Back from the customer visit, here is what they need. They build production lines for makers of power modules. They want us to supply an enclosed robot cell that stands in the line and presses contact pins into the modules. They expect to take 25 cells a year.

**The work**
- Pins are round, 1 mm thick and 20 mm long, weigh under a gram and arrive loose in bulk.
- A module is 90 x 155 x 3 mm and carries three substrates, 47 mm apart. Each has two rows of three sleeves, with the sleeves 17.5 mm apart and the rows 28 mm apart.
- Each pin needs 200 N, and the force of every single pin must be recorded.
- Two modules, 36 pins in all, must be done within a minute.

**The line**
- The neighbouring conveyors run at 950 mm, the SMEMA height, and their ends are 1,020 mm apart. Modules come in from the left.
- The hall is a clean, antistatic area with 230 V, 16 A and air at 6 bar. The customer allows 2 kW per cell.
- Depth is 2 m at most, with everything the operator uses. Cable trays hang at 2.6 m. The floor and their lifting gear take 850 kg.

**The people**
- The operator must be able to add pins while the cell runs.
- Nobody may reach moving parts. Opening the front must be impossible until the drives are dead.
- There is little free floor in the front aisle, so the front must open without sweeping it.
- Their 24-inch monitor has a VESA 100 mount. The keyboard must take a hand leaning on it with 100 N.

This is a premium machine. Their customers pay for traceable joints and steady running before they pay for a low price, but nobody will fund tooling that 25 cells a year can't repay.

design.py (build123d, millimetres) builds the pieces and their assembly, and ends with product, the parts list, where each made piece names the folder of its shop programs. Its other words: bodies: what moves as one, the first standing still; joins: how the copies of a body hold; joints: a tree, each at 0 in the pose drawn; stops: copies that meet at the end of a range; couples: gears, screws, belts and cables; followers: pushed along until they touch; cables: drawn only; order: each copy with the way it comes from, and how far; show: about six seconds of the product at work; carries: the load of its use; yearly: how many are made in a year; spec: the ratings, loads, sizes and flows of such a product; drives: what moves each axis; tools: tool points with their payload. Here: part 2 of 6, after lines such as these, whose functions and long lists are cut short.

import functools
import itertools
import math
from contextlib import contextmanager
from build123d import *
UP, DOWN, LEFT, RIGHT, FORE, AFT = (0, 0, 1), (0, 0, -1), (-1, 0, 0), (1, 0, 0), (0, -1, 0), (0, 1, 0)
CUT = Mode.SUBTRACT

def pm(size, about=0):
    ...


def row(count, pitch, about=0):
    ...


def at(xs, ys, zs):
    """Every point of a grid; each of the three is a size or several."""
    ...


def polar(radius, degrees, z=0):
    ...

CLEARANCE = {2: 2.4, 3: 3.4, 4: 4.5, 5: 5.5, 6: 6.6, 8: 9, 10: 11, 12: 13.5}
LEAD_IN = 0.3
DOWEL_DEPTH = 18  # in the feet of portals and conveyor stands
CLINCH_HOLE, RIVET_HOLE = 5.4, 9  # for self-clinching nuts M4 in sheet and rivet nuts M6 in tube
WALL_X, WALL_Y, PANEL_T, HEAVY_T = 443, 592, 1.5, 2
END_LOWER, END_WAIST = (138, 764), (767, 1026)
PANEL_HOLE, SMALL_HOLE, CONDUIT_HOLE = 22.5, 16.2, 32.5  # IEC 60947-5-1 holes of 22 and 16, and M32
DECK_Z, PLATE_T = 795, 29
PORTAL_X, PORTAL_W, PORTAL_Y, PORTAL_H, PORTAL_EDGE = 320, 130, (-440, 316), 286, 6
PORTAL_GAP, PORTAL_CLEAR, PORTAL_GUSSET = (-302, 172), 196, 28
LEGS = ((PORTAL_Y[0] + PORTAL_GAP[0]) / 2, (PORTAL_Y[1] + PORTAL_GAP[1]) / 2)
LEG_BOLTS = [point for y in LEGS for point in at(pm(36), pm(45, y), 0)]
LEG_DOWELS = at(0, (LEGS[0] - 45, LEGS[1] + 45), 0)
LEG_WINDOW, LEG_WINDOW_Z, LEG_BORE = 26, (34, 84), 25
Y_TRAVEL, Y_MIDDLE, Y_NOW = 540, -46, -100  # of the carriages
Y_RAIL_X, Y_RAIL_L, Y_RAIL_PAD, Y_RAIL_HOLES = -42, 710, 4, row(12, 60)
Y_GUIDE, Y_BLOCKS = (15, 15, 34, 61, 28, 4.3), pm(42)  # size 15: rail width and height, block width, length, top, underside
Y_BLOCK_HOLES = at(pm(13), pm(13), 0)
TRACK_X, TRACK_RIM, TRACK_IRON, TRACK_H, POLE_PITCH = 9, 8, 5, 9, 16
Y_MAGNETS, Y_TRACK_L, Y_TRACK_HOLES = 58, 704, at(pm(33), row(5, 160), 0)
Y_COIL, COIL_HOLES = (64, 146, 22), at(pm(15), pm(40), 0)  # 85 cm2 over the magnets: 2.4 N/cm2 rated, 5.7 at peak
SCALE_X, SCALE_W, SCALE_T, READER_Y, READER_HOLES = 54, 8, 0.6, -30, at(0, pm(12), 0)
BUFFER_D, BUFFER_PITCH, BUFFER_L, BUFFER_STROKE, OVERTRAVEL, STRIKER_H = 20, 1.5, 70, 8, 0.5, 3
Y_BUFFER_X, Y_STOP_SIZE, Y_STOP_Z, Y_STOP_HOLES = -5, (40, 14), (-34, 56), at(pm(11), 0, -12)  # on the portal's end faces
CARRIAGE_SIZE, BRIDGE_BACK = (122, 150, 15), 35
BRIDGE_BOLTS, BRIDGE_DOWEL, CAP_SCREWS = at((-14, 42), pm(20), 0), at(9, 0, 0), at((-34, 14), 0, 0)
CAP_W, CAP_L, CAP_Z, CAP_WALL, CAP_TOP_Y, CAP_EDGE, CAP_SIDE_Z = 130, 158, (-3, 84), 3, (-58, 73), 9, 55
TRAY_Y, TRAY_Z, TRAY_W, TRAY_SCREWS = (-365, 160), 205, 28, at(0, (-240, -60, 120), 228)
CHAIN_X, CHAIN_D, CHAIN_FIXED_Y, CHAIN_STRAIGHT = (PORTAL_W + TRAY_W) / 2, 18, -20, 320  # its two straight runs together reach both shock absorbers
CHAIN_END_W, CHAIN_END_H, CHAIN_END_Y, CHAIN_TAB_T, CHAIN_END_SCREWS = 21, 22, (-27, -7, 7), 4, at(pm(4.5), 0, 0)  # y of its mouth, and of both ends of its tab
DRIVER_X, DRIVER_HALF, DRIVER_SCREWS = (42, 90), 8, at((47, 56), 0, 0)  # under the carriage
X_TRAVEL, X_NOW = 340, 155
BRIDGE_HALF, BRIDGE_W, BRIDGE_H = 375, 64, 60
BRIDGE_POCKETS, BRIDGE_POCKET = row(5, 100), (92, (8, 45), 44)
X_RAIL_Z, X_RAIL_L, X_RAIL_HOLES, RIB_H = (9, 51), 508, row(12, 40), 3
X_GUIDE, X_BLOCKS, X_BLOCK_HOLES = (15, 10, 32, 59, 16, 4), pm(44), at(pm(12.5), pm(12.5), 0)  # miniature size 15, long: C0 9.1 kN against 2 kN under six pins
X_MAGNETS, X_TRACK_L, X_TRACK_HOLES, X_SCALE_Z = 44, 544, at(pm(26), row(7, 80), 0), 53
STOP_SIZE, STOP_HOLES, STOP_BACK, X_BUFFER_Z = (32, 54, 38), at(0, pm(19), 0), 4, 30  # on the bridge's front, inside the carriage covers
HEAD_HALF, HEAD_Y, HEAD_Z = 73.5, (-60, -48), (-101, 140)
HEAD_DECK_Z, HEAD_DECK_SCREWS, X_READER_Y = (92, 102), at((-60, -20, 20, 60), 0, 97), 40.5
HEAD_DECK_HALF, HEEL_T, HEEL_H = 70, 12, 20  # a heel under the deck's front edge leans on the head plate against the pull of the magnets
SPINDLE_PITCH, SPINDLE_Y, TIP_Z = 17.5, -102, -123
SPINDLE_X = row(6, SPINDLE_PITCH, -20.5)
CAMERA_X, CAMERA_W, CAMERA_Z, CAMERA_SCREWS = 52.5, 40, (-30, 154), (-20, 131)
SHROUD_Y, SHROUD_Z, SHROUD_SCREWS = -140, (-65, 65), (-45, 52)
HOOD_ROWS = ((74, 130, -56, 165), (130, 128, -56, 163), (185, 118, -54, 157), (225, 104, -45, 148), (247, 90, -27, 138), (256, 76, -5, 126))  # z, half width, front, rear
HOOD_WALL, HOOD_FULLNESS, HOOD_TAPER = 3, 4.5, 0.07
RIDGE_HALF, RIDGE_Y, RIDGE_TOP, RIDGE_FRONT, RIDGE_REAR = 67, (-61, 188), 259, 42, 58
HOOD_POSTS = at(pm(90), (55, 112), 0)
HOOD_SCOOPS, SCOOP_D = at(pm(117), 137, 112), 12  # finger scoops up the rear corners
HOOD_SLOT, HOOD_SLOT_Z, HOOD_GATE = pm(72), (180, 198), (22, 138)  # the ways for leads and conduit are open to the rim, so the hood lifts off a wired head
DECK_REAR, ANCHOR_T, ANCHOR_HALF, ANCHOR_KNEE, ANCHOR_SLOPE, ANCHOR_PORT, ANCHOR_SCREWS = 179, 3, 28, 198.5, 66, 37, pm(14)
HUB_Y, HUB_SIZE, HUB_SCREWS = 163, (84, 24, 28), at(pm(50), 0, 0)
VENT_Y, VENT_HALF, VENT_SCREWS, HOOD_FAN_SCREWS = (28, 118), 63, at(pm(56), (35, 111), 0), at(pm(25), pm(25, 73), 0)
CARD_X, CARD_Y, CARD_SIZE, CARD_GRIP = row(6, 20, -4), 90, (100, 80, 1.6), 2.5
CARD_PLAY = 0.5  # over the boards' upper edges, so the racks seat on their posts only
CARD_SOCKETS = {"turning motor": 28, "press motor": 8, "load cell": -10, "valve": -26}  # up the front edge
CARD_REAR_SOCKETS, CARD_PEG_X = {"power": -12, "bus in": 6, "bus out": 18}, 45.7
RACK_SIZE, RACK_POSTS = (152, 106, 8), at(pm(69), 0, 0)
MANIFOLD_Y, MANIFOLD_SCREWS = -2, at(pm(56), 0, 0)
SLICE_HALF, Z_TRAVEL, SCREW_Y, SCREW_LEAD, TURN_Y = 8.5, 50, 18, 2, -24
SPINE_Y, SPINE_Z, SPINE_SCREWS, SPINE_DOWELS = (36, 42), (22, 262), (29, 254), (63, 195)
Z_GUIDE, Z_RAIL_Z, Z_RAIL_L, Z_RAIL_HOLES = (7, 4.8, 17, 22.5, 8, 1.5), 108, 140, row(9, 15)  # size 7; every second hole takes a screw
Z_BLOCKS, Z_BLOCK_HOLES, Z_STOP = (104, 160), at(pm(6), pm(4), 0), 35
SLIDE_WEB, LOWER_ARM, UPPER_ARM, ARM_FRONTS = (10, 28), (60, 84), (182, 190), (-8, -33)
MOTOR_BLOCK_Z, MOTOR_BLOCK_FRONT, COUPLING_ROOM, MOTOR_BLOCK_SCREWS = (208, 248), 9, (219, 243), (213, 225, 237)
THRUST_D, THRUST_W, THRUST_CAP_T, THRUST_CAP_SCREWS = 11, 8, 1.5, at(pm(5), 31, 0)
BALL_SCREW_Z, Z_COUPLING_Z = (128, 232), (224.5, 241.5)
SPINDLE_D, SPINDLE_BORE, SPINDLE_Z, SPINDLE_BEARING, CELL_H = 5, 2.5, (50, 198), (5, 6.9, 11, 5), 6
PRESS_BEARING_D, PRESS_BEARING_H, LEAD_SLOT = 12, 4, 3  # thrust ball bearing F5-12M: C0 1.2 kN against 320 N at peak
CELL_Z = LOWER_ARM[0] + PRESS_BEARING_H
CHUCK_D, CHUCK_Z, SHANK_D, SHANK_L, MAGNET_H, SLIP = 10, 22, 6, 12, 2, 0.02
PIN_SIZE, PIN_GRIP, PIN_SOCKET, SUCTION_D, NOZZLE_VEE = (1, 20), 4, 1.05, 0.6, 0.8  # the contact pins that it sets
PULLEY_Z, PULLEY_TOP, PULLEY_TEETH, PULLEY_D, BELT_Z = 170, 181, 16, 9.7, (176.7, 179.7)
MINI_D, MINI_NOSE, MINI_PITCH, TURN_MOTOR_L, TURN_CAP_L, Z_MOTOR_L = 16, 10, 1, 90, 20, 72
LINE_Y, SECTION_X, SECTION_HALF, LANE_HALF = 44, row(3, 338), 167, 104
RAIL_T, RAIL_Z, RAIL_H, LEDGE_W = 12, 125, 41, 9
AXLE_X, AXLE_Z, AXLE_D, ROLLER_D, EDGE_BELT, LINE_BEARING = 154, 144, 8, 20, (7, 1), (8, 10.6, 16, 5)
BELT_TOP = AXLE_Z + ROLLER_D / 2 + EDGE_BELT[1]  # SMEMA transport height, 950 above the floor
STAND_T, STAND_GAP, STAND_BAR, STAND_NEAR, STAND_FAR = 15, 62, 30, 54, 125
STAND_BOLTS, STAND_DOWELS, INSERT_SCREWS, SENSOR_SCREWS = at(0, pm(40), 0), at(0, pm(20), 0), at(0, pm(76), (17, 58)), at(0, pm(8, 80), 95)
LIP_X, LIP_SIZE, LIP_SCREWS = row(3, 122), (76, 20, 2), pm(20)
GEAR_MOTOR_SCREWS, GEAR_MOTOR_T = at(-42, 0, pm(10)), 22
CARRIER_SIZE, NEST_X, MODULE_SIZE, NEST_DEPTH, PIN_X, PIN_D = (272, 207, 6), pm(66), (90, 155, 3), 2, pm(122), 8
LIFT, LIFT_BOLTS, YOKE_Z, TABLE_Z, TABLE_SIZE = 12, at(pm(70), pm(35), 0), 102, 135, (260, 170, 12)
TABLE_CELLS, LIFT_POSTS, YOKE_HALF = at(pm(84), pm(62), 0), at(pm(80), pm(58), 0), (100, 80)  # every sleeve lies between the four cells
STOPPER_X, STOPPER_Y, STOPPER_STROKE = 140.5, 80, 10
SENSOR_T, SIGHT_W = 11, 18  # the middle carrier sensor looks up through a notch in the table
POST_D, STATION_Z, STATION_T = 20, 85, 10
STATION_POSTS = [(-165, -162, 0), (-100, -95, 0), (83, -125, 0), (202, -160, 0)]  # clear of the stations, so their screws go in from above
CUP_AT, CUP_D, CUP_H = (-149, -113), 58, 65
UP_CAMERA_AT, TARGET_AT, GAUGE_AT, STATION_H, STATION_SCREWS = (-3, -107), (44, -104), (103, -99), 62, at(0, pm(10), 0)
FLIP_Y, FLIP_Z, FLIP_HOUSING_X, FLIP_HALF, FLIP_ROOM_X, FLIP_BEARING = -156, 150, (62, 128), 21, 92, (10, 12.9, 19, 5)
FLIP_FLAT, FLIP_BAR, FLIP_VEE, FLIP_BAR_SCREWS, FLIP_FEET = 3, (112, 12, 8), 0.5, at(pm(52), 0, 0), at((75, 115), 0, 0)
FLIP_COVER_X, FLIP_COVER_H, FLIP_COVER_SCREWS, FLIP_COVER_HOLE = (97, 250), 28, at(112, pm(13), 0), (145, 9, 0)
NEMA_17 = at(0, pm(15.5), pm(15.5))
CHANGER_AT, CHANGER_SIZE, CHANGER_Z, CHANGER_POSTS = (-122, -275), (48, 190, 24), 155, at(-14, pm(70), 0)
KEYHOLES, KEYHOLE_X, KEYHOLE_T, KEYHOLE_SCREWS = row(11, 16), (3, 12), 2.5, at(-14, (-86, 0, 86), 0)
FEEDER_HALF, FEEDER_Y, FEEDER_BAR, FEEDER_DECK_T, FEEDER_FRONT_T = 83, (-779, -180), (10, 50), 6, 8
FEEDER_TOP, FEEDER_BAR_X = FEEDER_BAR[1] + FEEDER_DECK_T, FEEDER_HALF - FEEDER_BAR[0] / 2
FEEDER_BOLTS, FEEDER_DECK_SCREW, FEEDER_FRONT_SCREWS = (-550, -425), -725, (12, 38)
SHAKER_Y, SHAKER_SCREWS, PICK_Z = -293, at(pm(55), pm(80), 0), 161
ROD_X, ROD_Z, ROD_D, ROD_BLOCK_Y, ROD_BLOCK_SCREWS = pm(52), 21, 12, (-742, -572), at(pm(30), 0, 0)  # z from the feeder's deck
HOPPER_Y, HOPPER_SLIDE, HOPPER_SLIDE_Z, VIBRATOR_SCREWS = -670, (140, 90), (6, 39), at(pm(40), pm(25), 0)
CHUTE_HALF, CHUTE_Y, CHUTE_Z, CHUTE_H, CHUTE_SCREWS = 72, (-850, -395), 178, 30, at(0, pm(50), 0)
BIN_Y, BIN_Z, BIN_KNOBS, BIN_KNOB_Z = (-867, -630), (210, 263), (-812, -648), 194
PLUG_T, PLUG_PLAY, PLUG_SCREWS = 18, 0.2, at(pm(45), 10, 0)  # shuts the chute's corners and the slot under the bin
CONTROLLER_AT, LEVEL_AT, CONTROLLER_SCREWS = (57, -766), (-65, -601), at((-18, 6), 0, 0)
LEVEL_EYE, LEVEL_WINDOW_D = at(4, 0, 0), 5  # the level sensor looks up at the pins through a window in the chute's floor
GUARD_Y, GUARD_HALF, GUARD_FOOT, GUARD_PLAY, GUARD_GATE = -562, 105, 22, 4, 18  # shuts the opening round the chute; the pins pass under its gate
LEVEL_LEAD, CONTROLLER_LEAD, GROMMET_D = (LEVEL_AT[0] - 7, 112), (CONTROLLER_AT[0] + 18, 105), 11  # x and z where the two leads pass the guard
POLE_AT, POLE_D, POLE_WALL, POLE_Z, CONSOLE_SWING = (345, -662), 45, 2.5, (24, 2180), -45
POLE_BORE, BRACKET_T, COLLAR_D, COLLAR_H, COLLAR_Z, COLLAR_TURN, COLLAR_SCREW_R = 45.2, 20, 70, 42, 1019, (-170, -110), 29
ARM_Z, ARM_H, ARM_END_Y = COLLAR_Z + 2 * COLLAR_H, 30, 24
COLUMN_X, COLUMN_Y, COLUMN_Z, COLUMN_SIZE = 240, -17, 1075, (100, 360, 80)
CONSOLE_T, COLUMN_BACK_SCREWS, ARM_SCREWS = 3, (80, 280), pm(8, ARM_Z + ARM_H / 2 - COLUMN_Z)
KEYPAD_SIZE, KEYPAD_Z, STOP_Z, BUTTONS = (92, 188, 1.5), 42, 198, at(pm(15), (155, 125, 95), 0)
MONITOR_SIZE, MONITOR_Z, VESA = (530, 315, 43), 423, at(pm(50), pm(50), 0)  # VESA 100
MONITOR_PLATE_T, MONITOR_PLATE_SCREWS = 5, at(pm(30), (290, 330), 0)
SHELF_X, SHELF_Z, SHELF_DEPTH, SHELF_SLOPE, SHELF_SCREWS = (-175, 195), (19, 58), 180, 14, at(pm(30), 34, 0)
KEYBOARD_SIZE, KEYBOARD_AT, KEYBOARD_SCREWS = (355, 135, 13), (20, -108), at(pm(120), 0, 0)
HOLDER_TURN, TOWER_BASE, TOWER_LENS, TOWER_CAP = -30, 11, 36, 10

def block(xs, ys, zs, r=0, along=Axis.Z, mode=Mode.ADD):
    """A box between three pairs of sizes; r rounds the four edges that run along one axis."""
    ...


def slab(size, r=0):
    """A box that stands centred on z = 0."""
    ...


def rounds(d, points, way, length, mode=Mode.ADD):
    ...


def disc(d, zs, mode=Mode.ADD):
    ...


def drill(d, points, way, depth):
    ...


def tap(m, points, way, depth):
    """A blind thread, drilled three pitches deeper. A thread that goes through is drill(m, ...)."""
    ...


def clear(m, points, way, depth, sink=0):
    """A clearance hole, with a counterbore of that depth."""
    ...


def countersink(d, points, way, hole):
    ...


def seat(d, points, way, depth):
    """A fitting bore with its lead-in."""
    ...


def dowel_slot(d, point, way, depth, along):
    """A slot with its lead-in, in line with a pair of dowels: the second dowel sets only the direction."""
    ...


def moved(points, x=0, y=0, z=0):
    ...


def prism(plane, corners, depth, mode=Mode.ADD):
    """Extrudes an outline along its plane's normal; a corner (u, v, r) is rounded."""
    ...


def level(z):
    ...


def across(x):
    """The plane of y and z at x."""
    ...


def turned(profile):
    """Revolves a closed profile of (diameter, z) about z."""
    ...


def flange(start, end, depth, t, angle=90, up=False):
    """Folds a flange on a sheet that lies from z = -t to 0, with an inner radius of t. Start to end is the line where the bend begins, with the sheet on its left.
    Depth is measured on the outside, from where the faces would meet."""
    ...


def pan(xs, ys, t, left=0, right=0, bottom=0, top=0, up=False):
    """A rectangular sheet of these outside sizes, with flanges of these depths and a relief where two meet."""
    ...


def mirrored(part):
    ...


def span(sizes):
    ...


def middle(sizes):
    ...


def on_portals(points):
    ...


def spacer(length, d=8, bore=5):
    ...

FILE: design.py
ARM_COLLAR_SCREWS = [polar(COLLAR_SCREW_R, COLLAR_TURN[1] - CONSOLE_SWING + a, ARM_H) for a in pm(90)]
ARM_REACH = COLUMN_X - COLUMN_SIZE[0] / 2


def make_console_arm():
    r = COLLAR_D / 2
    with BuildPart() as arm:
        prism(level(0), [(-r, -r, r - 1), (r, -r, r - 1), (r, ARM_END_Y - 16, 8), (ARM_REACH, ARM_END_Y - 11), (ARM_REACH, r), (-r, r, r - 1)], ARM_H)
        seat(POLE_BORE, at(0, 0, ARM_H), DOWN, ARM_H)
        clear(4, ARM_COLLAR_SCREWS, DOWN, ARM_H, sink=9)
        tap(8, at(ARM_REACH, ARM_END_Y, [z + COLUMN_Z - ARM_Z for z in ARM_SCREWS]), LEFT, 16)
    return arm.part


HOLDER_SCREWS = [polar(COLLAR_SCREW_R, COLLAR_TURN[0] - HOLDER_TURN + a) for a in pm(90)]


def make_scanner_holder():
    t, r = HEAVY_T, COLLAR_D / 2 + 2
    with BuildPart() as holder:
        prism(level(-t), [(-r, -r, r - 2), (r, -r, 4), (r, -20), (88, -20), (88, r, 6), (-r, r, r - 2)], t)
        flange((r + 3, -20), (88, -20), 54, t)
        disc(POLE_D + 1, (-t, 0), CUT)
        clear(4, HOLDER_SCREWS, DOWN, t)
        drill(5.5, at((54, 74), -20 - 2 * t, -24), AFT, t)
    return holder.part


COLUMN_CONDUIT = (6, 0, -40)


def keypad_holes(t):
    drill(PANEL_HOLE, at(0, STOP_Z, 0), DOWN, t)
    drill(SMALL_HOLE, BUTTONS, DOWN, t)


def make_console_column():
    (width, height, depth), t = COLUMN_SIZE, CONSOLE_T
    with BuildPart() as column:
        pan(pm(width / 2), (0, height), t, depth, depth, depth - 1, depth - 1)
        keypad_holes(t)
        drill(CLINCH_HOLE, SHELF_SCREWS, DOWN, t)
        clear(4, MONITOR_PLATE_SCREWS, DOWN, t)
        clear(8, at(-width / 2, ARM_SCREWS, COLUMN_Y - ARM_END_Y), RIGHT, t)
        for s in pm(1):
            clear(4, at(s * width / 2, COLUMN_BACK_SCREWS, 9 - depth), (-s, 0, 0), t)
        drill(CONDUIT_HOLE, [COLUMN_CONDUIT], AFT, t)
        drill(25, at(0, height, -40), FORE, t)
    return column.part


def make_column_back():
    half = COLUMN_SIZE[0] / 2 - CONSOLE_T
    with BuildPart() as back:
        pan(pm(half), (0, COLUMN_SIZE[1]), HEAVY_T, 18, 18)
        for s in pm(1):
            drill(CLINCH_HOLE, at(s * half, COLUMN_BACK_SCREWS, -11), (-s, 0, 0), HEAVY_T)
    return back.part


def make_button_plate():
    width, height, t = KEYPAD_SIZE
    with BuildPart() as plate:
        block(pm(width / 2), (KEYPAD_Z, KEYPAD_Z + height), (-t, 0), 9)
        keypad_holes(t)
    return plate.part


def make_monitor_plate():
    with BuildPart() as plate:
        prism(level(0), [(-48, 275, 6), (48, 275, 6), (65, 350, 20), (65, MONITOR_Z + 65, 10), (-65, MONITOR_Z + 65, 10), (-65, 350, 20)], MONITOR_PLATE_T)
        drill(4, MONITOR_PLATE_SCREWS, UP, MONITOR_PLATE_T)
        clear(4, moved(VESA, y=MONITOR_Z), UP, MONITOR_PLATE_T)
    return plate.part


# The shelf's upper face, from the line where its faces would meet; its y runs up the slope.
SHELF_TOP = Pos(0, SHELF_Z[0] + CONSOLE_T * math.tan(math.radians(45 - SHELF_SLOPE / 2)), 0) * Rot(SHELF_SLOPE - 90, 0, 0)


def make_keyboard_shelf():
    t, angle = CONSOLE_T, 90 - SHELF_SLOPE
    bend = SHELF_Z[0] + 2 * t * math.tan(math.radians(angle / 2))
    with BuildPart() as shelf:
        block(SHELF_X, (bend, SHELF_Z[1]), (-t, 0))
        flange((SHELF_X[0], bend), (SHELF_X[1], bend), SHELF_DEPTH, t, angle, up=True)
        block(pm(KEYPAD_SIZE[0] / 2 + 1), (KEYPAD_Z - 1, SHELF_Z[1] + 20), (-t, 0), 9, mode=CUT)
        clear(4, SHELF_SCREWS, DOWN, t)
        with Locations(SHELF_TOP):
            clear(4, moved(KEYBOARD_SCREWS, *KEYBOARD_AT), DOWN, t)
    return shelf.part


# ---------------------------------------------------------------- gantry

Y_BUFFER_Z = Y_RAIL_PAD + Y_GUIDE[4] + CARRIAGE_SIZE[2] / 2  # over the portal's top
Y_BUFFERS = pm(Y_TRAVEL / 2 + CARRIAGE_SIZE[1] / 2 + STRIKER_H + OVERTRAVEL + BUFFER_STROKE, Y_MIDDLE)  # their noses, where the strikers come to rest
X_BUFFER = X_TRAVEL / 2 + HEAD_HALF + STRIKER_H + OVERTRAVEL + BUFFER_STROKE  # at full stroke the head's cover is still 1 clear of portal and carriage cover
X_STOP = X_BUFFER + STOP_BACK + STOP_SIZE[0] / 2
X_BUFFER_OUT = -middle(HEAD_Y) - BRIDGE_W / 2  # from the bridge's front


def crosswise(points):
    """A pattern that is drawn along y, laid along x."""
    return [(y, x, z) for x, y, z in points]


@functools.cache
def make_portal_right():
    half, (y0, y1), (g0, g1) = PORTAL_W / 2, PORTAL_Y, PORTAL_GAP
    pad, shoulder = PORTAL_H + Y_RAIL_PAD, Y_RAIL_X - Y_GUIDE[0] / 2
    with BuildPart() as portal:
        prism(across(-half), [(y0, 0), (g0, 0), (g0, PORTAL_CLEAR - PORTAL_GUSSET, 14), (g0 + PORTAL_GUSSET, PORTAL_CLEAR, 14), (g1 - PORTAL_GUSSET, PORTAL_CLEAR, 14),
                              (g1, PORTAL_CLEAR - PORTAL_GUSSET, 14), (g1, 0), (y1, 0), (y1, PORTAL_H), (y0, PORTAL_H)], PORTAL_W)
        chamfer([e for e in portal.edges() if abs(e.center().X) > half - 1 and (e.center().Z > PORTAL_H - 1 or not y0 + 1 < e.center().Y < y1 - 1)], PORTAL_EDGE)
        block((shoulder - 6.5, shoulder + Y_GUIDE[0]), PORTAL_Y, (PORTAL_H, pad))
        block((shoulder - 6.5, shoulder), PORTAL_Y, (pad, pad + 3))
        for y in LEGS:
            block(pm(half), pm(LEG_WINDOW, y), LEG_WINDOW_Z, 14, Axis.X, CUT)
        drill(LEG_BORE, at(0, LEGS, 0), UP, LEG_WINDOW_Z[0] + 5)
        tap(10, LEG_BOLTS, UP, 24)
        seat(8, LEG_DOWELS[:1], UP, DOWEL_DEPTH)
        dowel_slot(8, LEG_DOWELS[1], UP, DOWEL_DEPTH, along=AFT)
        tap(4, at(Y_RAIL_X, [Y_MIDDLE + y for y in Y_RAIL_HOLES], pad), DOWN, 12)
        tap(4, moved(Y_TRACK_HOLES, TRACK_X, Y_MIDDLE, PORTAL_H), DOWN, 9)
        for y, way in zip(PORTAL_Y, (AFT, FORE)):
            tap(6, moved(Y_STOP_HOLES, Y_BUFFER_X, y, PORTAL_H), way, 14)
        tap(4, moved(TRAY_SCREWS, half), LEFT, 10)
    return portal.part


def make_portal_left():
    return mirrored(make_portal_right())


def make_chain_tray():
    with BuildPart() as tray:
        pan(pm(span(TRAY_Y) / 2), (0, TRAY_W), PANEL_T, bottom=32, top=14, up=True)
        for s in pm(1):  # one tray serves both portals, turned round
            clear(4, [(s * (y - middle(TRAY_Y)), 0, z - TRAY_Z) for _, y, z in TRAY_SCREWS], AFT, PANEL_T)
            clear(3, moved(crosswise(CHAIN_END_SCREWS), s * (CHAIN_FIXED_Y - middle(TRAY_Y)), TRAY_W / 2), DOWN, PANEL_T)
    return tray.part


def make_chain_driver():
    with BuildPart() as driver:
        block(DRIVER_X, pm(DRIVER_HALF), (-HEAVY_T, 0), 2)
        clear(3, DRIVER_SCREWS + moved(CHAIN_END_SCREWS, CHAIN_X), DOWN, HEAVY_T)
    return driver.part


CARRIAGE_BLOCK_SCREWS = [p for y in Y_BLOCKS for p in moved(Y_BLOCK_HOLES, Y_RAIL_X, y)]


@functools.cache
def make_y_carriage_right():
    t = CARRIAGE_SIZE[2]
    with BuildPart() as carriage:
        slab(CARRIAGE_SIZE, 5)
        clear(4, moved(CARRIAGE_BLOCK_SCREWS, z=t), DOWN, t, sink=4.5)
        clear(5, moved(COIL_HOLES, TRACK_X, 0, t), DOWN, t, sink=5.5)
        clear(3, moved(READER_HOLES, SCALE_X, READER_Y, t), DOWN, t, sink=4)
        drill(6, moved(BRIDGE_BOLTS, 0, BRIDGE_BACK, t), DOWN, t)
        seat(8, moved(BRIDGE_DOWEL, 0, BRIDGE_BACK, t), DOWN, t)
        tap(3, DRIVER_SCREWS, UP, 8)
        for s in pm(1):
            tap(5, at(Y_BUFFER_X, s * CARRIAGE_SIZE[1] / 2, t / 2), (0, -s, 0), 9)
    return carriage.part


def make_y_carriage_left():
    return mirrored(make_y_carriage_right())


def cap_body(inset):
    half, foot, top = CAP_L / 2 - inset, CAP_Z[0] - inset, CAP_Z[1] - inset
    with BuildPart() as body:
        prism(across(inset - CAP_W / 2), [(-half, foot), (half, foot), (half, CARRIAGE_SIZE[2] + 5), (CAP_TOP_Y[1] - inset, top), (CAP_TOP_Y[0] + inset, top), (-half, CARRIAGE_SIZE[2] + 5)], CAP_W - 2 * inset)
        chamfer([e for e in body.edges().group_by(Axis.Z)[-1] if e.center().X > 1 or e.center().Y < CAP_TOP_Y[0] + inset + 1], CAP_EDGE - inset * 0.6)
    return body.part


@functools.cache
def make_carriage_cover_right():
    bridge_top, bridge_end = CARRIAGE_SIZE[2] + BRIDGE_H, BRIDGE_HALF - PORTAL_X
    with BuildPart() as cover:
        add(cap_body(0))
        add(cap_body(CAP_WALL), mode=CUT)
        block((-CAP_W / 2, CAP_WALL - CAP_W / 2), (BRIDGE_BACK + middle(HEAD_Y) - BUFFER_D / 2 - 2, BRIDGE_BACK + BRIDGE_W / 2 + 1), (CAP_Z[0], bridge_top + 1), mode=CUT)
        block((-CAP_W / 2, X_TRACK_L / 2 + 1 - PORTAL_X), pm(X_MAGNETS / 2 + TRACK_RIM + 1, BRIDGE_BACK), (bridge_top, CAP_Z[1]), mode=CUT)  # for the magnet track
        block(pm(BUFFER_D / 2 + 2, Y_BUFFER_X), pm(CAP_L / 2), (CAP_Z[0], CARRIAGE_SIZE[2] + 4), mode=CUT)  # for the shock absorbers
        rounds(12, moved(CAP_SCREWS, 0, BRIDGE_BACK, bridge_top), UP, CAP_Z[1] - bridge_top - 1)
        block((bridge_end, CAP_W / 2 - 1), pm(7, BRIDGE_BACK), (CAP_SIDE_Z - 8, CAP_Z[1] - CAP_EDGE))
        clear(4, moved(CAP_SCREWS, 0, BRIDGE_BACK, CAP_Z[1]), DOWN, 12)
        clear(4, at(CAP_W / 2, BRIDGE_BACK, CAP_SIDE_Z), LEFT, 12)
        block((CAP_W / 2 - CAP_WALL, CAP_W / 2), pm(9), (CAP_Z[0], 6), mode=CUT)  # for the cable chain
    return cover.part


def make_carriage_cover_left():
    return mirrored(make_carriage_cover_right())


def make_end_stop():
    length, _, height = STOP_SIZE
    with BuildPart() as stop:
        slab(STOP_SIZE, 2)
        clear(5, moved(STOP_HOLES, z=height), DOWN, height, sink=13)
        drill(BUFFER_D, at(-length / 2, 0, X_BUFFER_OUT), RIGHT, length)
    return stop.part


def make_y_end_stop():
    width, t = Y_STOP_SIZE
    with BuildPart() as stop:
        block(pm(width / 2), (0, t), Y_STOP_Z, 4, Axis.Y)
        clear(6, Y_STOP_HOLES, AFT, t)
        drill(BUFFER_D, at(0, 0, Y_BUFFER_Z), AFT, t)
    return stop.part


def make_bridge():
    length, heights, depth = BRIDGE_POCKET
    with BuildPart() as bridge:
        slab((2 * BRIDGE_HALF, BRIDGE_W, BRIDGE_H))
        proud = (-BRIDGE_W / 2 - RIB_H, -BRIDGE_W / 2)
        block(pm(X_RAIL_L / 2), proud, (X_RAIL_Z[0] + X_GUIDE[0] / 2, X_RAIL_Z[1] - X_GUIDE[0] / 2))  # the rails' reference edges
        for s in pm(1):
            block((s * (X_STOP + STOP_SIZE[0] / 2), s * BRIDGE_HALF), proud, (0, BRIDGE_H))  # shoulders behind the end stops
        seat(8, on_portals(BRIDGE_DOWEL), UP, 12)
        for x in BRIDGE_POCKETS:
            block(pm(length / 2, x), (BRIDGE_W / 2 - depth, BRIDGE_W / 2), heights, 9, Axis.Y, CUT)
        clear(6, on_portals(moved(BRIDGE_BOLTS, z=BRIDGE_H)), DOWN, BRIDGE_H, sink=22)
        tap(4, on_portals(moved(CAP_SCREWS, z=BRIDGE_H)), DOWN, 9)
        tap(4, moved(crosswise(X_TRACK_HOLES), z=BRIDGE_H), DOWN, 9)
        tap(5, [(x, -BRIDGE_W / 2, X_BUFFER_Z + z) for x in pm(X_STOP) for _, z, _ in STOP_HOLES], AFT, 12)
        tap(3, at(X_RAIL_HOLES, -BRIDGE_W / 2, X_RAIL_Z), AFT, 8)
        for s in pm(1):
            tap(4, at(s * BRIDGE_HALF, 0, CAP_SIDE_Z - CARRIAGE_SIZE[2]), (-s, 0, 0), 12)
    return bridge.part


# ---------------------------------------------------------------- head

HEAD_BLOCK_SCREWS = [(x + dx, HEAD_Y[0], z + dz) for x in X_BLOCKS for z in X_RAIL_Z for dx, dz, _ in X_BLOCK_HOLES]


def make_head_plate():
    t = span(HEAD_Y)
    with BuildPart() as plate:
        block(pm(HEAD_HALF), HEAD_Y, HEAD_Z, 4, Axis.Y)
        clear(3, HEAD_BLOCK_SCREWS, AFT, t, sink=3.5)
        clear(4, moved(HEAD_DECK_SCREWS, y=HEAD_Y[0]), AFT, t, sink=4.5)
        clear(3, at(SPINDLE_X, HEAD_Y[0], [TIP_Z + z for z in SPINE_SCREWS]), AFT, t)
        drill(3, at(SPINDLE_X, HEAD_Y[0], [TIP_Z + z for z in SPINE_DOWELS]), AFT, t)
        clear(4, at(CAMERA_X, HEAD_Y[0], CAMERA_SCREWS), AFT, t)
        for s in pm(1):
            tap(3, at(s * HEAD_HALF, middle(HEAD_Y), SHROUD_SCREWS), (-s, 0, 0), 7.5)
            tap(5, at(s * HEAD_HALF, middle(HEAD_Y), X_BUFFER_Z), (-s, 0, 0), 9)
    return plate.part


COIL_LEAD_HOLE = (58, 30)

def make_head_deck():
    top, t = HEAD_DECK_Z[1], span(HEAD_DECK_Z)
    right = [(HEAD_DECK_HALF, HEAD_Y[1]), (HEAD_DECK_HALF, 36, 8), (100, 42, 8), (100, 124, 8), (74, 146, 8), (60, 156, 8), (60, DECK_REAR, 6)]
    with BuildPart() as deck:
        prism(level(HEAD_DECK_Z[0]), right + [(-c[0], *c[1:]) for c in right[::-1]], t)
        block(pm(HEAD_DECK_HALF), (HEAD_Y[1], HEAD_Y[1] + HEEL_T), (HEAD_DECK_Z[0] - HEEL_H, HEAD_DECK_Z[0]))
        block(pm(55), (58, 130), HEAD_DECK_Z, 9, mode=CUT)
        drill(14, [(*COIL_LEAD_HOLE, top)], DOWN, t)  # for the coil's and the read head's leads
        clear(5, moved(crosswise(COIL_HOLES), z=top), DOWN, t, sink=5.5)
        clear(3, moved(crosswise(READER_HOLES), 0, X_READER_Y, top), DOWN, t, sink=3.5)
        clear(4, moved(HOOD_POSTS, z=top), DOWN, t)
        drill(4, moved(RACK_POSTS, 0, CARD_Y, top) + moved(MANIFOLD_SCREWS, 0, MANIFOLD_Y, top) + moved(HUB_SCREWS, 0, HUB_Y, top), DOWN, t)
        tap(4, at(ANCHOR_SCREWS, DECK_REAR, middle(HEAD_DECK_Z)), FORE, 11)
        tap(4, moved(HEAD_DECK_SCREWS, y=HEAD_Y[1]), AFT, 14)
    return deck.part


ANCHOR_FACE = Pos(0, ANCHOR_KNEE, 0) * Rot(-45, 0, 0) * Pos(0, ANCHOR_PORT, 0)  # the middle of the sloping face


def make_conduit_anchor():
    t = ANCHOR_T
    bend = ANCHOR_KNEE - 2 * t * math.tan(math.radians(22.5))
    with BuildPart() as anchor:
        block(pm(ANCHOR_HALF), (HEAD_DECK_Z[0] - 3, bend), (-t, 0))
        flange((ANCHOR_HALF, bend), (-ANCHOR_HALF, bend), ANCHOR_SLOPE, t, 45)
        clear(4, at(ANCHOR_SCREWS, middle(HEAD_DECK_Z), 0), DOWN, t)
        with Locations(ANCHOR_FACE):
            disc(CONDUIT_HOLE, (-t, 0), CUT)
    return anchor.part


def make_camera_bracket():
    depth = HEAD_Y[0] - SPINDLE_Y - CAMERA_W / 2
    with BuildPart() as bracket:
        block(pm(CAMERA_W / 2), (-depth, 0), (CAMERA_Z[0], HEAD_Z[1] - 1), 3, Axis.Y)
        block(pm(CAMERA_W / 2 - 5), (-depth, 0), (CAMERA_SCREWS[0] + 12, CAMERA_SCREWS[1] - 12), 7, Axis.Y, CUT)
        clear(4, at(0, 0, CAMERA_SCREWS), FORE, depth)
    return bracket.part


def make_head_cover():
    t, depth, line = HEAVY_T, HEAD_Y[1] - SHROUD_Y, SHROUD_Y - middle(HEAD_Y)
    half = HEAD_HALF + t
    with BuildPart() as cover:
        pan(pm(half), SHROUD_Z, t, depth, depth)
        block(pm(half), pm(7, X_BUFFER_Z), (-depth, line + 7), mode=CUT)  # for the strikers
        for s in pm(1):
            clear(3, at(s * half, SHROUD_SCREWS, line), (-s, 0, 0), t)
            countersink(6.8, at(s * half, SHROUD_SCREWS, line), (-s, 0, 0), CLEARANCE[3])
    return cover.part


def hood_section(z, half, front, rear):
    """A full oval that narrows a little toward the front."""
    radius = lambda a: (abs(math.cos(a)) ** HOOD_FULLNESS + abs(math.sin(a)) ** HOOD_FULLNESS) ** (-1 / HOOD_FULLNESS)
    shares = [polar(radius(math.radians(a)), a)[:2] for a in range(90, 450, 15)]
    points = [Vector(half * u * (1 - HOOD_TAPER * (v - 0.2) ** 2), middle((front, rear)) + (rear - front) / 2 * v, z) for u, v in shares]
    return Wire([Edge.make_spline(points, periodic=True, parameters=list(range(len(points) + 1)))])


def hood_body(wall):
    """The wings, lofted through their rows, and the ridge between them; with a wall, the room inside."""
    rows = [(z - wall * (k in (0, len(HOOD_ROWS) - 1) or 0.3 * k / 2), half - wall, front + wall, rear - wall) for k, (z, half, front, rear) in enumerate(HOOD_ROWS)]
    foot, top, (front, rear), ease = HOOD_ROWS[0][0] - wall, RIDGE_TOP - wall, pm(span(RIDGE_Y) / 2 - wall, middle(RIDGE_Y)), 0.6 * wall
    with BuildPart() as ridge:
        prism(across(wall - RIDGE_HALF), [(front, foot), (rear, foot), (rear, top - RIDGE_REAR + ease, 30 - wall), (rear - RIDGE_REAR + ease, top, 20 - wall),
                                          (front + RIDGE_FRONT - ease, top, 45 - wall), (front, top - RIDGE_FRONT + ease, 45 - wall)], 2 * (RIDGE_HALF - wall))
    with BuildPart() as body:
        add(Solid.make_loft([hood_section(*r) for r in rows]))
        add(ridge.part)
    return body.part


@functools.cache
def hood_shell():
    foot, deck = HOOD_ROWS[0][0], HEAD_DECK_Z[1]
    with BuildPart() as room:
        add(hood_body(HOOD_WALL))
        rounds(12, moved(HOOD_POSTS, z=deck), UP, RIDGE_TOP - deck, CUT)
        rounds(8, moved(VENT_SCREWS, z=RIDGE_TOP), DOWN, 12, CUT)
        rounds(SCOOP_D + 2 * HOOD_WALL, moved(HOOD_SCOOPS, z=-HOOD_WALL), UP, RIDGE_TOP - deck, CUT)
    with BuildPart() as hood:
        add(hood_body(0))
        add(room.part, mode=CUT)
        drill(SCOOP_D, HOOD_SCOOPS, UP, RIDGE_TOP - deck)
        block(pm(HEAD_HALF + 2), (RIDGE_Y[0] - 5, HEAD_Y[1] + 2), (foot - 10, HEAD_Z[1] + 3), 4, Axis.Y, CUT)
        block(pm(140), pm(27), (foot - 10, HEAD_DECK_Z[0] - 2), 6, Axis.X, CUT)
        block(HOOD_SLOT, (RIDGE_Y[0] - 5, HEAD_Y[1] + 12), (HEAD_Z[1] - 15, HOOD_SLOT_Z[1]), 8, Axis.Y, CUT)
        block(pm(VENT_HALF - 13), (VENT_Y[0] + 6, VENT_Y[1] - 6), (RIDGE_TOP - 10, RIDGE_TOP), 8, mode=CUT)
        block(pm(HOOD_GATE[0]), (HOOD_GATE[1], RIDGE_Y[1] + 20), (foot - 10, RIDGE_TOP + 10), 8, mode=CUT)  # the conduit's anchor closes it from inside
        drill(5, moved(HOOD_POSTS, z=deck), UP, 12)
        drill(2.3, moved(VENT_SCREWS, z=RIDGE_TOP), DOWN, 12)
    return hood.part


def hood_third(xs):
    """The hood is printed in three, parted where the wings meet the ridge."""
    shell = hood_shell()
    with BuildPart() as third:
        add(shell)
        block(xs, pm(2 * RIDGE_Y[1]), (0, 2 * RIDGE_TOP), mode=Mode.INTERSECT)
    return third.part


def make_hood_ridge():
    return hood_third(pm(RIDGE_HALF))


def make_hood_wing_right():
    return hood_third((RIDGE_HALF, 2 * RIDGE_HALF))


def make_hood_wing_left():
    return hood_third((-2 * RIDGE_HALF, -RIDGE_HALF))


def make_vent_grille():
    spots = [(x + 3.5 * (k % 2), y, 0) for k, y in enumerate(row(12, 6, middle(VENT_Y))) for x in row(13, 7, -1.75)]
    with BuildPart() as grille:
        prism(level(0), [(2 - VENT_HALF, VENT_Y[0], 5), (VENT_HALF - 2, VENT_Y[0], 5), (VENT_HALF + 2, VENT_Y[1], 10), (-VENT_HALF - 2, VENT_Y[1], 10)], PANEL_T)
        drill(4.5, [p for p in spots if all(math.dist(p, q) > 7 for q in HOOD_FAN_SCREWS)], UP, PANEL_T)
        clear(3, VENT_SCREWS + HOOD_FAN_SCREWS, UP, PANEL_T)
    return grille.part


RACK_POST_L, CARD_Z = CARD_SIZE[1] - 2 * CARD_GRIP + CARD_PLAY, RACK_SIZE[2] - CARD_GRIP + CARD_SIZE[1] / 2


def make_card_rack():
    top = RACK_SIZE[2]
    with BuildPart() as rack:
        slab(RACK_SIZE, 12)
        for x in CARD_X:
            block(pm(0.95, x), pm(CARD_SIZE[0] / 2 + 0.7), (top - CARD_GRIP, top), 0.8, mode=CUT)
        block(pm(62), pm(36), (0, top), 6, mode=CUT)
        clear(4, RACK_POSTS, UP, top)
    return rack.part


def make_rack_post():
    return spacer(RACK_POST_L)


def make_slice_board():
    with BuildPart() as board:
        slab(CARD_SIZE)
        drill(3, at(-CARD_PEG_X, pm(2.35, CARD_SOCKETS["press motor"]), 0) + at(CARD_PEG_X, CARD_REAR_SOCKETS["power"], 0), UP, CARD_SIZE[2])  # for the pegs of the Micro-Fit 3.0 sockets
    return board.part


# ---------------------------------------------------------------- one slice of the head


def make_spine():
    with BuildPart() as spine:
        block(pm(SLICE_HALF), SPINE_Y, SPINE_Z)
        drill(2, at(0, SPINE_Y[1], [Z_RAIL_Z + z for z in Z_RAIL_HOLES[::2]]), FORE, span(SPINE_Y))
        drill(3, at(0, SPINE_Y[1], (*SPINE_SCREWS, SPINE_DOWELS[0], Z_STOP)), FORE, span(SPINE_Y))
        dowel_slot(3, (0, SPINE_Y[1], SPINE_DOWELS[1]), FORE, span(SPINE_Y), along=UP)
        clear(3, at(0, SPINE_Y[1], MOTOR_BLOCK_SCREWS), FORE, span(SPINE_Y), sink=3.2)
    return spine.part


def make_motor_block():
    (z0, z1), (low, high), front, wall = MOTOR_BLOCK_Z, COUPLING_ROOM, MOTOR_BLOCK_FRONT, SLIDE_WEB[1]
    with BuildPart() as motor_block:
        prism(across(-SLICE_HALF), [(front, z0), (SPINE_Y[0], z0), (SPINE_Y[0], z1), (front, z1), (front, high), (wall, high, 3.2), (wall, low, 3.2), (front, low)], 2 * SLICE_HALF)
        drill(8.5, at(0, SCREW_Y, z0), UP, low - z0)
        seat(THRUST_D, at(0, SCREW_Y, z0), UP, THRUST_W)
        drill(MINI_NOSE, at(0, SCREW_Y, z1), DOWN, z1 - high)
        tap(2, moved(THRUST_CAP_SCREWS, z=z0), UP, 5.5)
        tap(3, at(0, SPINE_Y[0], MOTOR_BLOCK_SCREWS[0]), FORE, 7)
        drill(3, at(0, SPINE_Y[0], MOTOR_BLOCK_SCREWS[1:]), FORE, SPINE_Y[0] - wall)
    return motor_block.part


def make_bearing_cap():
    with BuildPart() as cap:
        block(pm(SLICE_HALF), (MOTOR_BLOCK_FRONT, SPINE_Y[0] - 0.5), (-THRUST_CAP_T, 0), 1.5)
        drill(9, at(0, SCREW_Y, 0), DOWN, THRUST_CAP_T)
        clear(2, THRUST_CAP_SCREWS, DOWN, THRUST_CAP_T)
    return cap.part


SLIDE_SCREWS = [(x, SLIDE_WEB[0], z + dz) for z in Z_BLOCKS for x, dz, _ in Z_BLOCK_HOLES]


def make_slide():
    (inner, back), (low, high), (_, _, outside, width) = SLIDE_WEB, ARM_FRONTS, SPINDLE_BEARING
    with BuildPart() as slide:
        prism(across(-SLICE_HALF), [(low, LOWER_ARM[0]), (back, LOWER_ARM[0]), (back, UPPER_ARM[1]), (high, UPPER_ARM[1]), (high, UPPER_ARM[0]),
                                    (inner, UPPER_ARM[0], 3.2), (inner, LOWER_ARM[1], 3.2), (low, LOWER_ARM[1])], 2 * SLICE_HALF)
        drill(8.8, at(0, 0, LOWER_ARM[0]), UP, span(LOWER_ARM))
        drill(outside, at(0, 0, LOWER_ARM[0]), UP, PRESS_BEARING_H + CELL_H + width + 0.2)
        seat(PRESS_BEARING_D, at(0, 0, LOWER_ARM[0]), UP, PRESS_BEARING_H + CELL_H)  # the load cell bears on the step between the two
        drill(8.8, at(0, 0, UPPER_ARM[1]), DOWN, span(UPPER_ARM))
        seat(outside, at(0, 0, UPPER_ARM[1]), DOWN, width)
        drill(MINI_NOSE, at(0, (SCREW_Y, TURN_Y), UPPER_ARM[1]), DOWN, span(UPPER_ARM) + 1)
        drill(MINI_NOSE - MINI_PITCH, at(0, SCREW_Y, UPPER_ARM[1]), DOWN, span(UPPER_ARM) + 5)
        drill(7, at(0, SCREW_Y, UPPER_ARM[1]), DOWN, UPPER_ARM[1] - BALL_SCREW_Z[0] + 4)
        clear(2, moved(SLIDE_SCREWS, y=back - inner), FORE, back - inner)
        block(pm(LEAD_SLOT / 2), (low, 0), (LOWER_ARM[0], CELL_Z + CELL_H - 1), mode=CUT)  # the load cell slides in with its lead
    return slide.part


def make_spindle():
    with BuildPart() as spindle:
        add(spacer(span(SPINDLE_Z), SPINDLE_D - SLIP, SPINDLE_BORE))
        drill(3, at(0, 0, span(SPINDLE_Z)), DOWN, 5)  # for the swivel
    return spindle.part


def make_bearing_spacer():
    return spacer(UPPER_ARM[1] - SPINDLE_BEARING[3] - PULLEY_TOP, 6, 5.2)


def make_chuck():
    top, socket, tube = LOWER_ARM[0] - CHUCK_Z, SHANK_L + MAGNET_H, SPINDLE_Z[0] - CHUCK_Z
    with BuildPart() as chuck:
        turned([(SHANK_D + 2 * LEAD_IN, 0), (CHUCK_D - 1, 0), (CHUCK_D, 0.5), (CHUCK_D, top - 0.5), (CHUCK_D - 1, top), (SPINDLE_D + 2 * LEAD_IN, top), (SPINDLE_D, top - LEAD_IN),
                (SPINDLE_D, tube), (SPINDLE_BORE, tube), (SPINDLE_BORE, socket), (SHANK_D, socket), (SHANK_D, LEAD_IN)])
    return chuck.part


COLLAR_SET_Z = 4


def make_spindle_collar():
    with BuildPart() as collar:
        turned([(SPINDLE_D, 0), (6.8, 0), (6.8, 1), (11, 1), (11, 6.7), (10.4, 7), (SPINDLE_D + 2 * LEAD_IN, 7), (SPINDLE_D, 7 - LEAD_IN)])
        drill(2, at(5.5, 0, COLLAR_SET_Z), LEFT, 4)
    return collar.part


NOZZLE_GROOVE, NOZZLE_THROAT, NOZZLE_MOUTH = (16, 19), 6, 1.45
NOZZLE_TOP = CHUCK_Z + SHANK_L - 0.1  # short of the magnet: the flange takes the press force


def make_nozzle():
    (low, high), top, shank = NOZZLE_GROOVE, NOZZLE_TOP, SHANK_D - SLIP
    with BuildPart() as nozzle:
        turned([(NOZZLE_MOUTH, 0), (2.4, 0), (2.8, 0.2), (2.8, 5), (6, 12), (6, low - 2), (CHUCK_D, low - 2), (CHUCK_D, low), (6, low), (6, high), (CHUCK_D, high), (CHUCK_D, CHUCK_Z),
                (shank, CHUCK_Z), (shank, top - 0.5), (shank - 1, top), (2.4, top), (2.4, NOZZLE_THROAT), (SUCTION_D, NOZZLE_THROAT),
                (SUCTION_D, PIN_GRIP), (PIN_SOCKET, PIN_GRIP), (PIN_SOCKET, (NOZZLE_MOUTH - PIN_SOCKET) / 2)])  # a pin stands in the tip, against the shoulder
        prism(across(-CHUCK_D / 2), [(-NOZZLE_VEE, 0), (NOZZLE_VEE, 0), (0, NOZZLE_VEE)], CHUCK_D, CUT)  # or lies in the vee, which lines it up and seals on it with 40 mN
    return nozzle.part


# ---------------------------------------------------------------- conveyor


def make_conveyor_rail():
    axle, ledge, (_, _, outside, width) = AXLE_Z - RAIL_Z, BELT_TOP - EDGE_BELT[1] - RAIL_Z, LINE_BEARING
    with BuildPart() as rail:
        block(pm(SECTION_HALF), (0, RAIL_T), (0, RAIL_H))
        block(pm(AXLE_X - 16), (-LEDGE_W, 0), (ledge - 6, ledge))
        drill(13, at(pm(AXLE_X), 0, axle), AFT, RAIL_T)
        seat(outside, at(pm(AXLE_X), 0, axle), AFT, width)
        clear(4, at(pm(STAND_NEAR) + pm(STAND_FAR), RAIL_T / 2, RAIL_H), DOWN, RAIL_H, sink=20)
        tap(3, at([x + dx for x in LIP_X for dx in LIP_SCREWS], RAIL_T / 2, RAIL_H), DOWN, 7)
        tap(4, [(s * (AXLE_X + x), RAIL_T, axle + z) for s in pm(1) for x, _, z in GEAR_MOTOR_SCREWS], FORE, 7.5)
    return rail.part


def make_conveyor_stand():
    half = LANE_HALF + RAIL_T
    with BuildPart() as stand:
        prism(across(-STAND_T / 2), [(-half, 0), (half, 0), (half, RAIL_Z), (STAND_GAP, RAIL_Z), (STAND_GAP, STAND_BAR, 12), (-STAND_GAP, STAND_BAR, 12), (-STAND_GAP, RAIL_Z), (-half, RAIL_Z)], STAND_T)
        clear(6, STAND_BOLTS, UP, STAND_BAR)
        seat(8, STAND_DOWELS[:1], UP, STAND_BAR)
        dowel_slot(8, STAND_DOWELS[1], UP, DOWEL_DEPTH, along=AFT)
        tap(4, at(0, pm(LANE_HALF + RAIL_T / 2), RAIL_Z), DOWN, 12)
        drill(4, moved(INSERT_SCREWS + SENSOR_SCREWS + [(x, -y, z) for x, y, z in SENSOR_SCREWS], STAND_T / 2), LEFT, STAND_T)
    return stand.part


def shaft(d, length):
    with BuildPart() as bar:
        turned([(0, 0), (d - 1, 0), (d, 0.5), (d, length - 0.5), (d - 1, length), (0, length)])
    return bar.part


AXLE_HALF = LANE_HALF + RAIL_T - 2


def make_idler_shaft():
    return shaft(AXLE_D - 0.04, 2 * AXLE_HALF)


def make_drive_shaft():
    return shaft(AXLE_D - 0.04, 2 * AXLE_HALF + 2 + GEAR_MOTOR_T + 8)


ROLLER_SET_Z = 13


def make_belt_roller():
    rim = ROLLER_D + 1.6
    with BuildPart() as roller:
        turned([(AXLE_D, 0), (10.4, 0), (10.4, 0.5), (rim, 0.5), (rim, 1.4), (ROLLER_D, 1.4), (ROLLER_D, 8.6), (rim, 8.6), (rim, 9.5), (16, 9.5), (16, 16.5), (15, 17),
                (AXLE_D + 2 * LEAD_IN, 17), (AXLE_D, 17 - LEAD_IN)])
        drill(4, at(8, 0, ROLLER_SET_Z), LEFT, 6)
    return roller.part


def make_hold_down():
    with BuildPart() as lip:
        slab(LIP_SIZE, 2)
        clear(3, at(LIP_SCREWS, LIP_SIZE[1] / 2 - RAIL_T / 2, 0), UP, LIP_SIZE[2])
    return lip.part


def make_force_table():
    t = TABLE_SIZE[2]
    with BuildPart() as table:
        slab(TABLE_SIZE, 8)
        block(pm(SIGHT_W / 2, (STAND_T + SENSOR_T) / 2 - STAND_FAR), (-TABLE_SIZE[1], SIGHT_W / 2 - STOPPER_Y), (0, t), 7, mode=CUT)
        clear(5, moved(TABLE_CELLS, z=t), DOWN, t, sink=5.5)
        seat(6, at(PIN_X, 0, t), DOWN, t)
    return table.part


def make_centring_pin():
    with BuildPart() as pin:
        turned([(0, -10), (5.4, -10), (6.03, -9), (6.03, 0), (PIN_D - 0.06, 0), (PIN_D - 0.06, 3.5), (5, 7), (0, 7)])
    return pin.part


def make_carrier():
    t = CARRIER_SIZE[2]
    with BuildPart() as carrier:
        slab(CARRIER_SIZE, 6)
        for x in NEST_X:
            block(pm(MODULE_SIZE[0] / 2 + 0.2, x), pm(MODULE_SIZE[1] / 2 + 0.2), (t - NEST_DEPTH, t), 5.5, mode=CUT)
        seat(PIN_D, at(PIN_X[0], 0, 0), UP, t)
        dowel_slot(PIN_D, (PIN_X[1], 0, 0), UP, t, along=RIGHT)
    return carrier.part


# ---------------------------------------------------------------- stations


def stand_post(length):
    with BuildPart() as post:
        add(shaft(POST_D, length))
        tap(6, at(0, 0, 0), UP, 14)
        tap(6, at(0, 0, length), DOWN, 14)
    return post.part


def make_station_post():
    return stand_post(STATION_Z)


def make_changer_post():
    return stand_post(CHANGER_Z)


STATION_UNIT_SCREWS = [p for place in (UP_CAMERA_AT, TARGET_AT, GAUGE_AT) for p in moved(STATION_SCREWS, *place)]


def make_station_plate():
    with BuildPart() as plate:
        prism(level(0), [(-182, -177, 5), (215, -177, 5), (215, -130, 5), (148, -130, 10), (148, -79, 5), (-182, -79, 5)], STATION_T)
        clear(6, moved(STATION_POSTS, z=STATION_T), DOWN, STATION_T, sink=6.5)
        clear(4, STATION_UNIT_SCREWS, UP, STATION_T)
        clear(5, moved(FLIP_FEET, y=FLIP_Y), UP, STATION_T)
        drill(5, [(*CUP_AT, 0)], UP, STATION_T)
    return plate.part


def make_reject_cup():
    with BuildPart() as cup:
        turned([(CLEARANCE[5], 0), (CUP_D - 2, 0), (CUP_D, 1), (CUP_D, CUP_H - 0.5), (CUP_D - 1, CUP_H), (CUP_D - 6, CUP_H), (CUP_D - 6, 25), (CLEARANCE[5], 25)])
    return cup.part


def make_target_block():
    with BuildPart() as target:
        slab((32, 36, STATION_H), 3)
        drill(22.4, at(0, 0, STATION_H), DOWN, 2)
        tap(4, STATION_SCREWS, UP, 9)
    return target.part


FLIP_DROP = FLIP_Z - STATION_Z - STATION_T


def make_flipper_housing():
    (x0, x1), (_, _, outside, width) = FLIP_HOUSING_X, FLIP_BEARING
    with BuildPart() as housing:
        block(FLIP_HOUSING_X, pm(FLIP_HALF), (-FLIP_DROP, FLIP_HALF), 3, Axis.X)
        drill(16, at(x0, 0, 0), RIGHT, x1 - x0)
        drill(24, at(x1, 0, 0), LEFT, x1 - FLIP_ROOM_X)
        seat(outside, at(x0, 0, 0), RIGHT, width)
        drill(outside, at(FLIP_ROOM_X, 0, 0), LEFT, width)
        drill(7, at(FLIP_SET_X, 0, FLIP_HALF), DOWN, 12)
        tap(3, moved(NEMA_17, x1), LEFT, 7)
        tap(5, moved(FLIP_FEET, z=-FLIP_DROP), UP, 12)
        tap(3, moved(FLIP_COVER_SCREWS, z=FLIP_HALF), DOWN, 7.5)
    return housing.part


def make_flipper_cover():  # keeps stray pins off the motor and its plug
    with BuildPart() as cover:
        pan(FLIP_COVER_X, pm(FLIP_HALF + 2 * PANEL_T), PANEL_T, bottom=FLIP_COVER_H, top=FLIP_COVER_H)
        clear(3, FLIP_COVER_SCREWS, DOWN, PANEL_T)
        drill(9, [FLIP_COVER_HOLE], DOWN, PANEL_T)
    return cover.part


FLIP_SET_X, FLIP_SHAFT_D = (99, 111), 14


def make_flipper_shaft():
    end, neck, journal = -FLIP_BAR[0] / 2, FLIP_HOUSING_X[0], FLIP_BEARING[0] - 0.01
    with BuildPart() as flipper:  # along z, with its flat toward +y
        turned([(0, end), (FLIP_SHAFT_D - 1, end), (FLIP_SHAFT_D, end + 0.5), (FLIP_SHAFT_D, neck - 2), (12.5, neck - 2), (12.5, neck), (journal, neck), (journal, 103.5), (journal - 1, 104), (0, 104)])
        block(pm(FLIP_SHAFT_D), (FLIP_FLAT, FLIP_SHAFT_D), (end, -end + 0.5), mode=CUT)
        drill(3, at(0, FLIP_FLAT, [x for x, _, _ in FLIP_BAR_SCREWS] + [0]), FORE, FLIP_SHAFT_D)
    return flipper.part


FLIP_GROOVES = row(len(SPINDLE_X), SPINDLE_PITCH)


def make_flipper_bar():
    top = FLIP_BAR[2]
    with BuildPart() as bar:
        slab(FLIP_BAR)
        block(pm(FLIP_GROOVES[-1] + 3), pm(1.75), (0, 3), 1.6, mode=CUT)  # vacuum gallery, closed by the shaft's flat
        for x in FLIP_GROOVES:  # a pin centres itself in the vee and seals it
            prism(Plane.XZ.offset(-FLIP_BAR[1] / 2), [(x - FLIP_VEE, top), (x, top - FLIP_VEE), (x + FLIP_VEE, top)], FLIP_BAR[1], CUT)
        drill(SUCTION_D, at(FLIP_GROOVES, 0, top), DOWN, top)
        clear(3, FLIP_BAR_SCREWS, UP, top)
    return bar.part


def make_changer_body():
    t = CHANGER_SIZE[2]
    with BuildPart() as body:
        slab(CHANGER_SIZE, 3)
        block((KEYHOLE_X[0] - 8, KEYHOLE_X[1] + 8), pm(KEYHOLES[-1] + 9), (t - 19, t), 5.5, mode=CUT)
        clear(6, moved(CHANGER_POSTS, z=t), DOWN, t, sink=10)
        tap(3, moved(KEYHOLE_SCREWS, z=t), DOWN, 7)
    return body.part


def make_keyhole_plate():
    with BuildPart() as plate:
        slab((*CHANGER_SIZE[:2], KEYHOLE_T), 3)
        with BuildSketch():
            with Locations(*[(middle(KEYHOLE_X), y) for y in KEYHOLES]):
                SlotCenterToCenter(span(KEYHOLE_X), 6.4)
            with Locations(*[(KEYHOLE_X[1], y) for y in KEYHOLES]):
                Circle(CHUCK_D / 2 + 0.5)
        extrude(amount=KEYHOLE_T, mode=CUT)
        clear(3, KEYHOLE_SCREWS, UP, KEYHOLE_T)
    return plate.part


# ---------------------------------------------------------------- feeder


def make_feeder_bar():
    (t, height), front = FEEDER_BAR, FEEDER_Y[0]
    with BuildPart() as bar:
        block(pm(t / 2), (0, span(FEEDER_Y)), (0, height))
        clear(5, at(0, [y - front for y in FEEDER_BOLTS], height), DOWN, height)
        tap(5, at(0, FEEDER_DECK_SCREW - front, height), DOWN, 12)
        tap(4, at(0, 0, FEEDER_FRONT_SCREWS), AFT, 10)
    return bar.part


FEEDER_UNDER_SCREWS = [p for y in ROD_BLOCK_Y for p in moved(ROD_BLOCK_SCREWS, y=y)] + moved(CONTROLLER_SCREWS, *CONTROLLER_AT) + [(*LEVEL_AT, 0)]


def make_feeder_deck():
    front = FEEDER_Y[0]
    with BuildPart() as deck:
        block(pm(FEEDER_HALF), (0, span(FEEDER_Y)), (0, FEEDER_DECK_T))
        clear(5, moved(at(pm(FEEDER_BAR_X), (*FEEDER_BOLTS, FEEDER_DECK_SCREW), 0) + moved(SHAKER_SCREWS, y=SHAKER_Y) + FEEDER_UNDER_SCREWS, y=-front), UP, FEEDER_DECK_T)
    return deck.part


def make_feeder_front():
    screws = at(pm(FEEDER_BAR_X), FEEDER_FRONT_SCREWS, 0)
    with BuildPart() as front:
        block(pm(FEEDER_HALF + 1), (1, FEEDER_TOP), (-FEEDER_FRONT_T, 0), 2)
        clear(4, screws, DOWN, FEEDER_FRONT_T)
        countersink(9, screws, DOWN, CLEARANCE[4])
    return front.part


ROD_BLOCK_SIZE = (140, 16, 35)


def make_rod_block():
    with BuildPart() as rod_block:
        slab(ROD_BLOCK_SIZE)
        seat(ROD_D, at(ROD_X, -ROD_BLOCK_SIZE[1] / 2, ROD_Z), AFT, ROD_BLOCK_SIZE[1])
        drill(4, at(ROD_X, 0, ROD_BLOCK_SIZE[2]), DOWN, 10)
        tap(5, ROD_BLOCK_SCREWS, UP, 12)
    return rod_block.part


def make_guide_rod():
    return shaft(ROD_D - 0.04, span(ROD_BLOCK_Y) + ROD_BLOCK_SIZE[1])


def make_hopper_slide():
    half, length = HOPPER_SLIDE[0] / 2, HOPPER_SLIDE[1]
    with BuildPart() as slide:
        block(pm(half), pm(length / 2), HOPPER_SLIDE_Z)
        drill(ROD_D + 0.1, at(ROD_X, -length / 2, ROD_Z), AFT, length)
        drill(4, at(-half, 0, ROD_Z), RIGHT, 14)
        tap(4, moved(VIBRATOR_SCREWS, z=HOPPER_SLIDE_Z[1]), DOWN, 8.5)
    return slide.part


LEVEL_WINDOW = moved(LEVEL_EYE, LEVEL_AT[0], LEVEL_AT[1] - CHUTE_Y[0])
GUARD_LEADS = [(x, z - FEEDER_TOP, 0) for x, z in (LEVEL_LEAD, CONTROLLER_LEAD)]


def make_feeder_guard():
    """As seen from the front: y is the height over the feeder's deck. The chute shakes freely in its slot, and no hand passes."""
    t, height, chute = PANEL_T, END_WAIST[1] - 2 - DECK_Z - FEEDER_TOP, CHUTE_Z - FEEDER_TOP
    outer, inner, gate, top = CHUTE_HALF + GUARD_PLAY, CHUTE_HALF - HEAVY_T - GUARD_PLAY, chute + HEAVY_T + GUARD_GATE, chute + CHUTE_H + GUARD_PLAY
    right = [(outer, chute - GUARD_PLAY, 3), (outer, top, 3), (inner, top, 3), (inner, gate, 3)]
    with BuildPart() as guard:
        pan(pm(GUARD_HALF), (0, height), t, bottom=GUARD_FOOT)
        prism(level(-t), right + [(-x, y, r) for x, y, r in right[::-1]], t, CUT)
        drill(GROMMET_D, GUARD_LEADS, DOWN, t)
        clear(5, at(pm(FEEDER_BAR_X), 0, GUARD_Y - FEEDER_BOLTS[0]), AFT, t)
    return guard.part


def make_hopper_chute():
    t, length = HEAVY_T, span(CHUTE_Y)
    with BuildPart() as chute:
        pan(pm(CHUTE_HALF), (0, length), t, CHUTE_H, CHUTE_H, CHUTE_H, up=True)
        clear(5, moved(CHUTE_SCREWS, y=HOPPER_Y - CHUTE_Y[0]), DOWN, t)
        clear(4, moved(PLUG_SCREWS, y=t), DOWN, t)
        drill(LEVEL_WINDOW_D + 0.2, LEVEL_WINDOW, DOWN, t)
        for s in pm(1):
            drill(CLINCH_HOLE, at(s * CHUTE_HALF, [y - CHUTE_Y[0] for y in BIN_KNOBS], BIN_KNOB_Z - CHUTE_Z - t), (-s, 0, 0), t)
    return chute.part
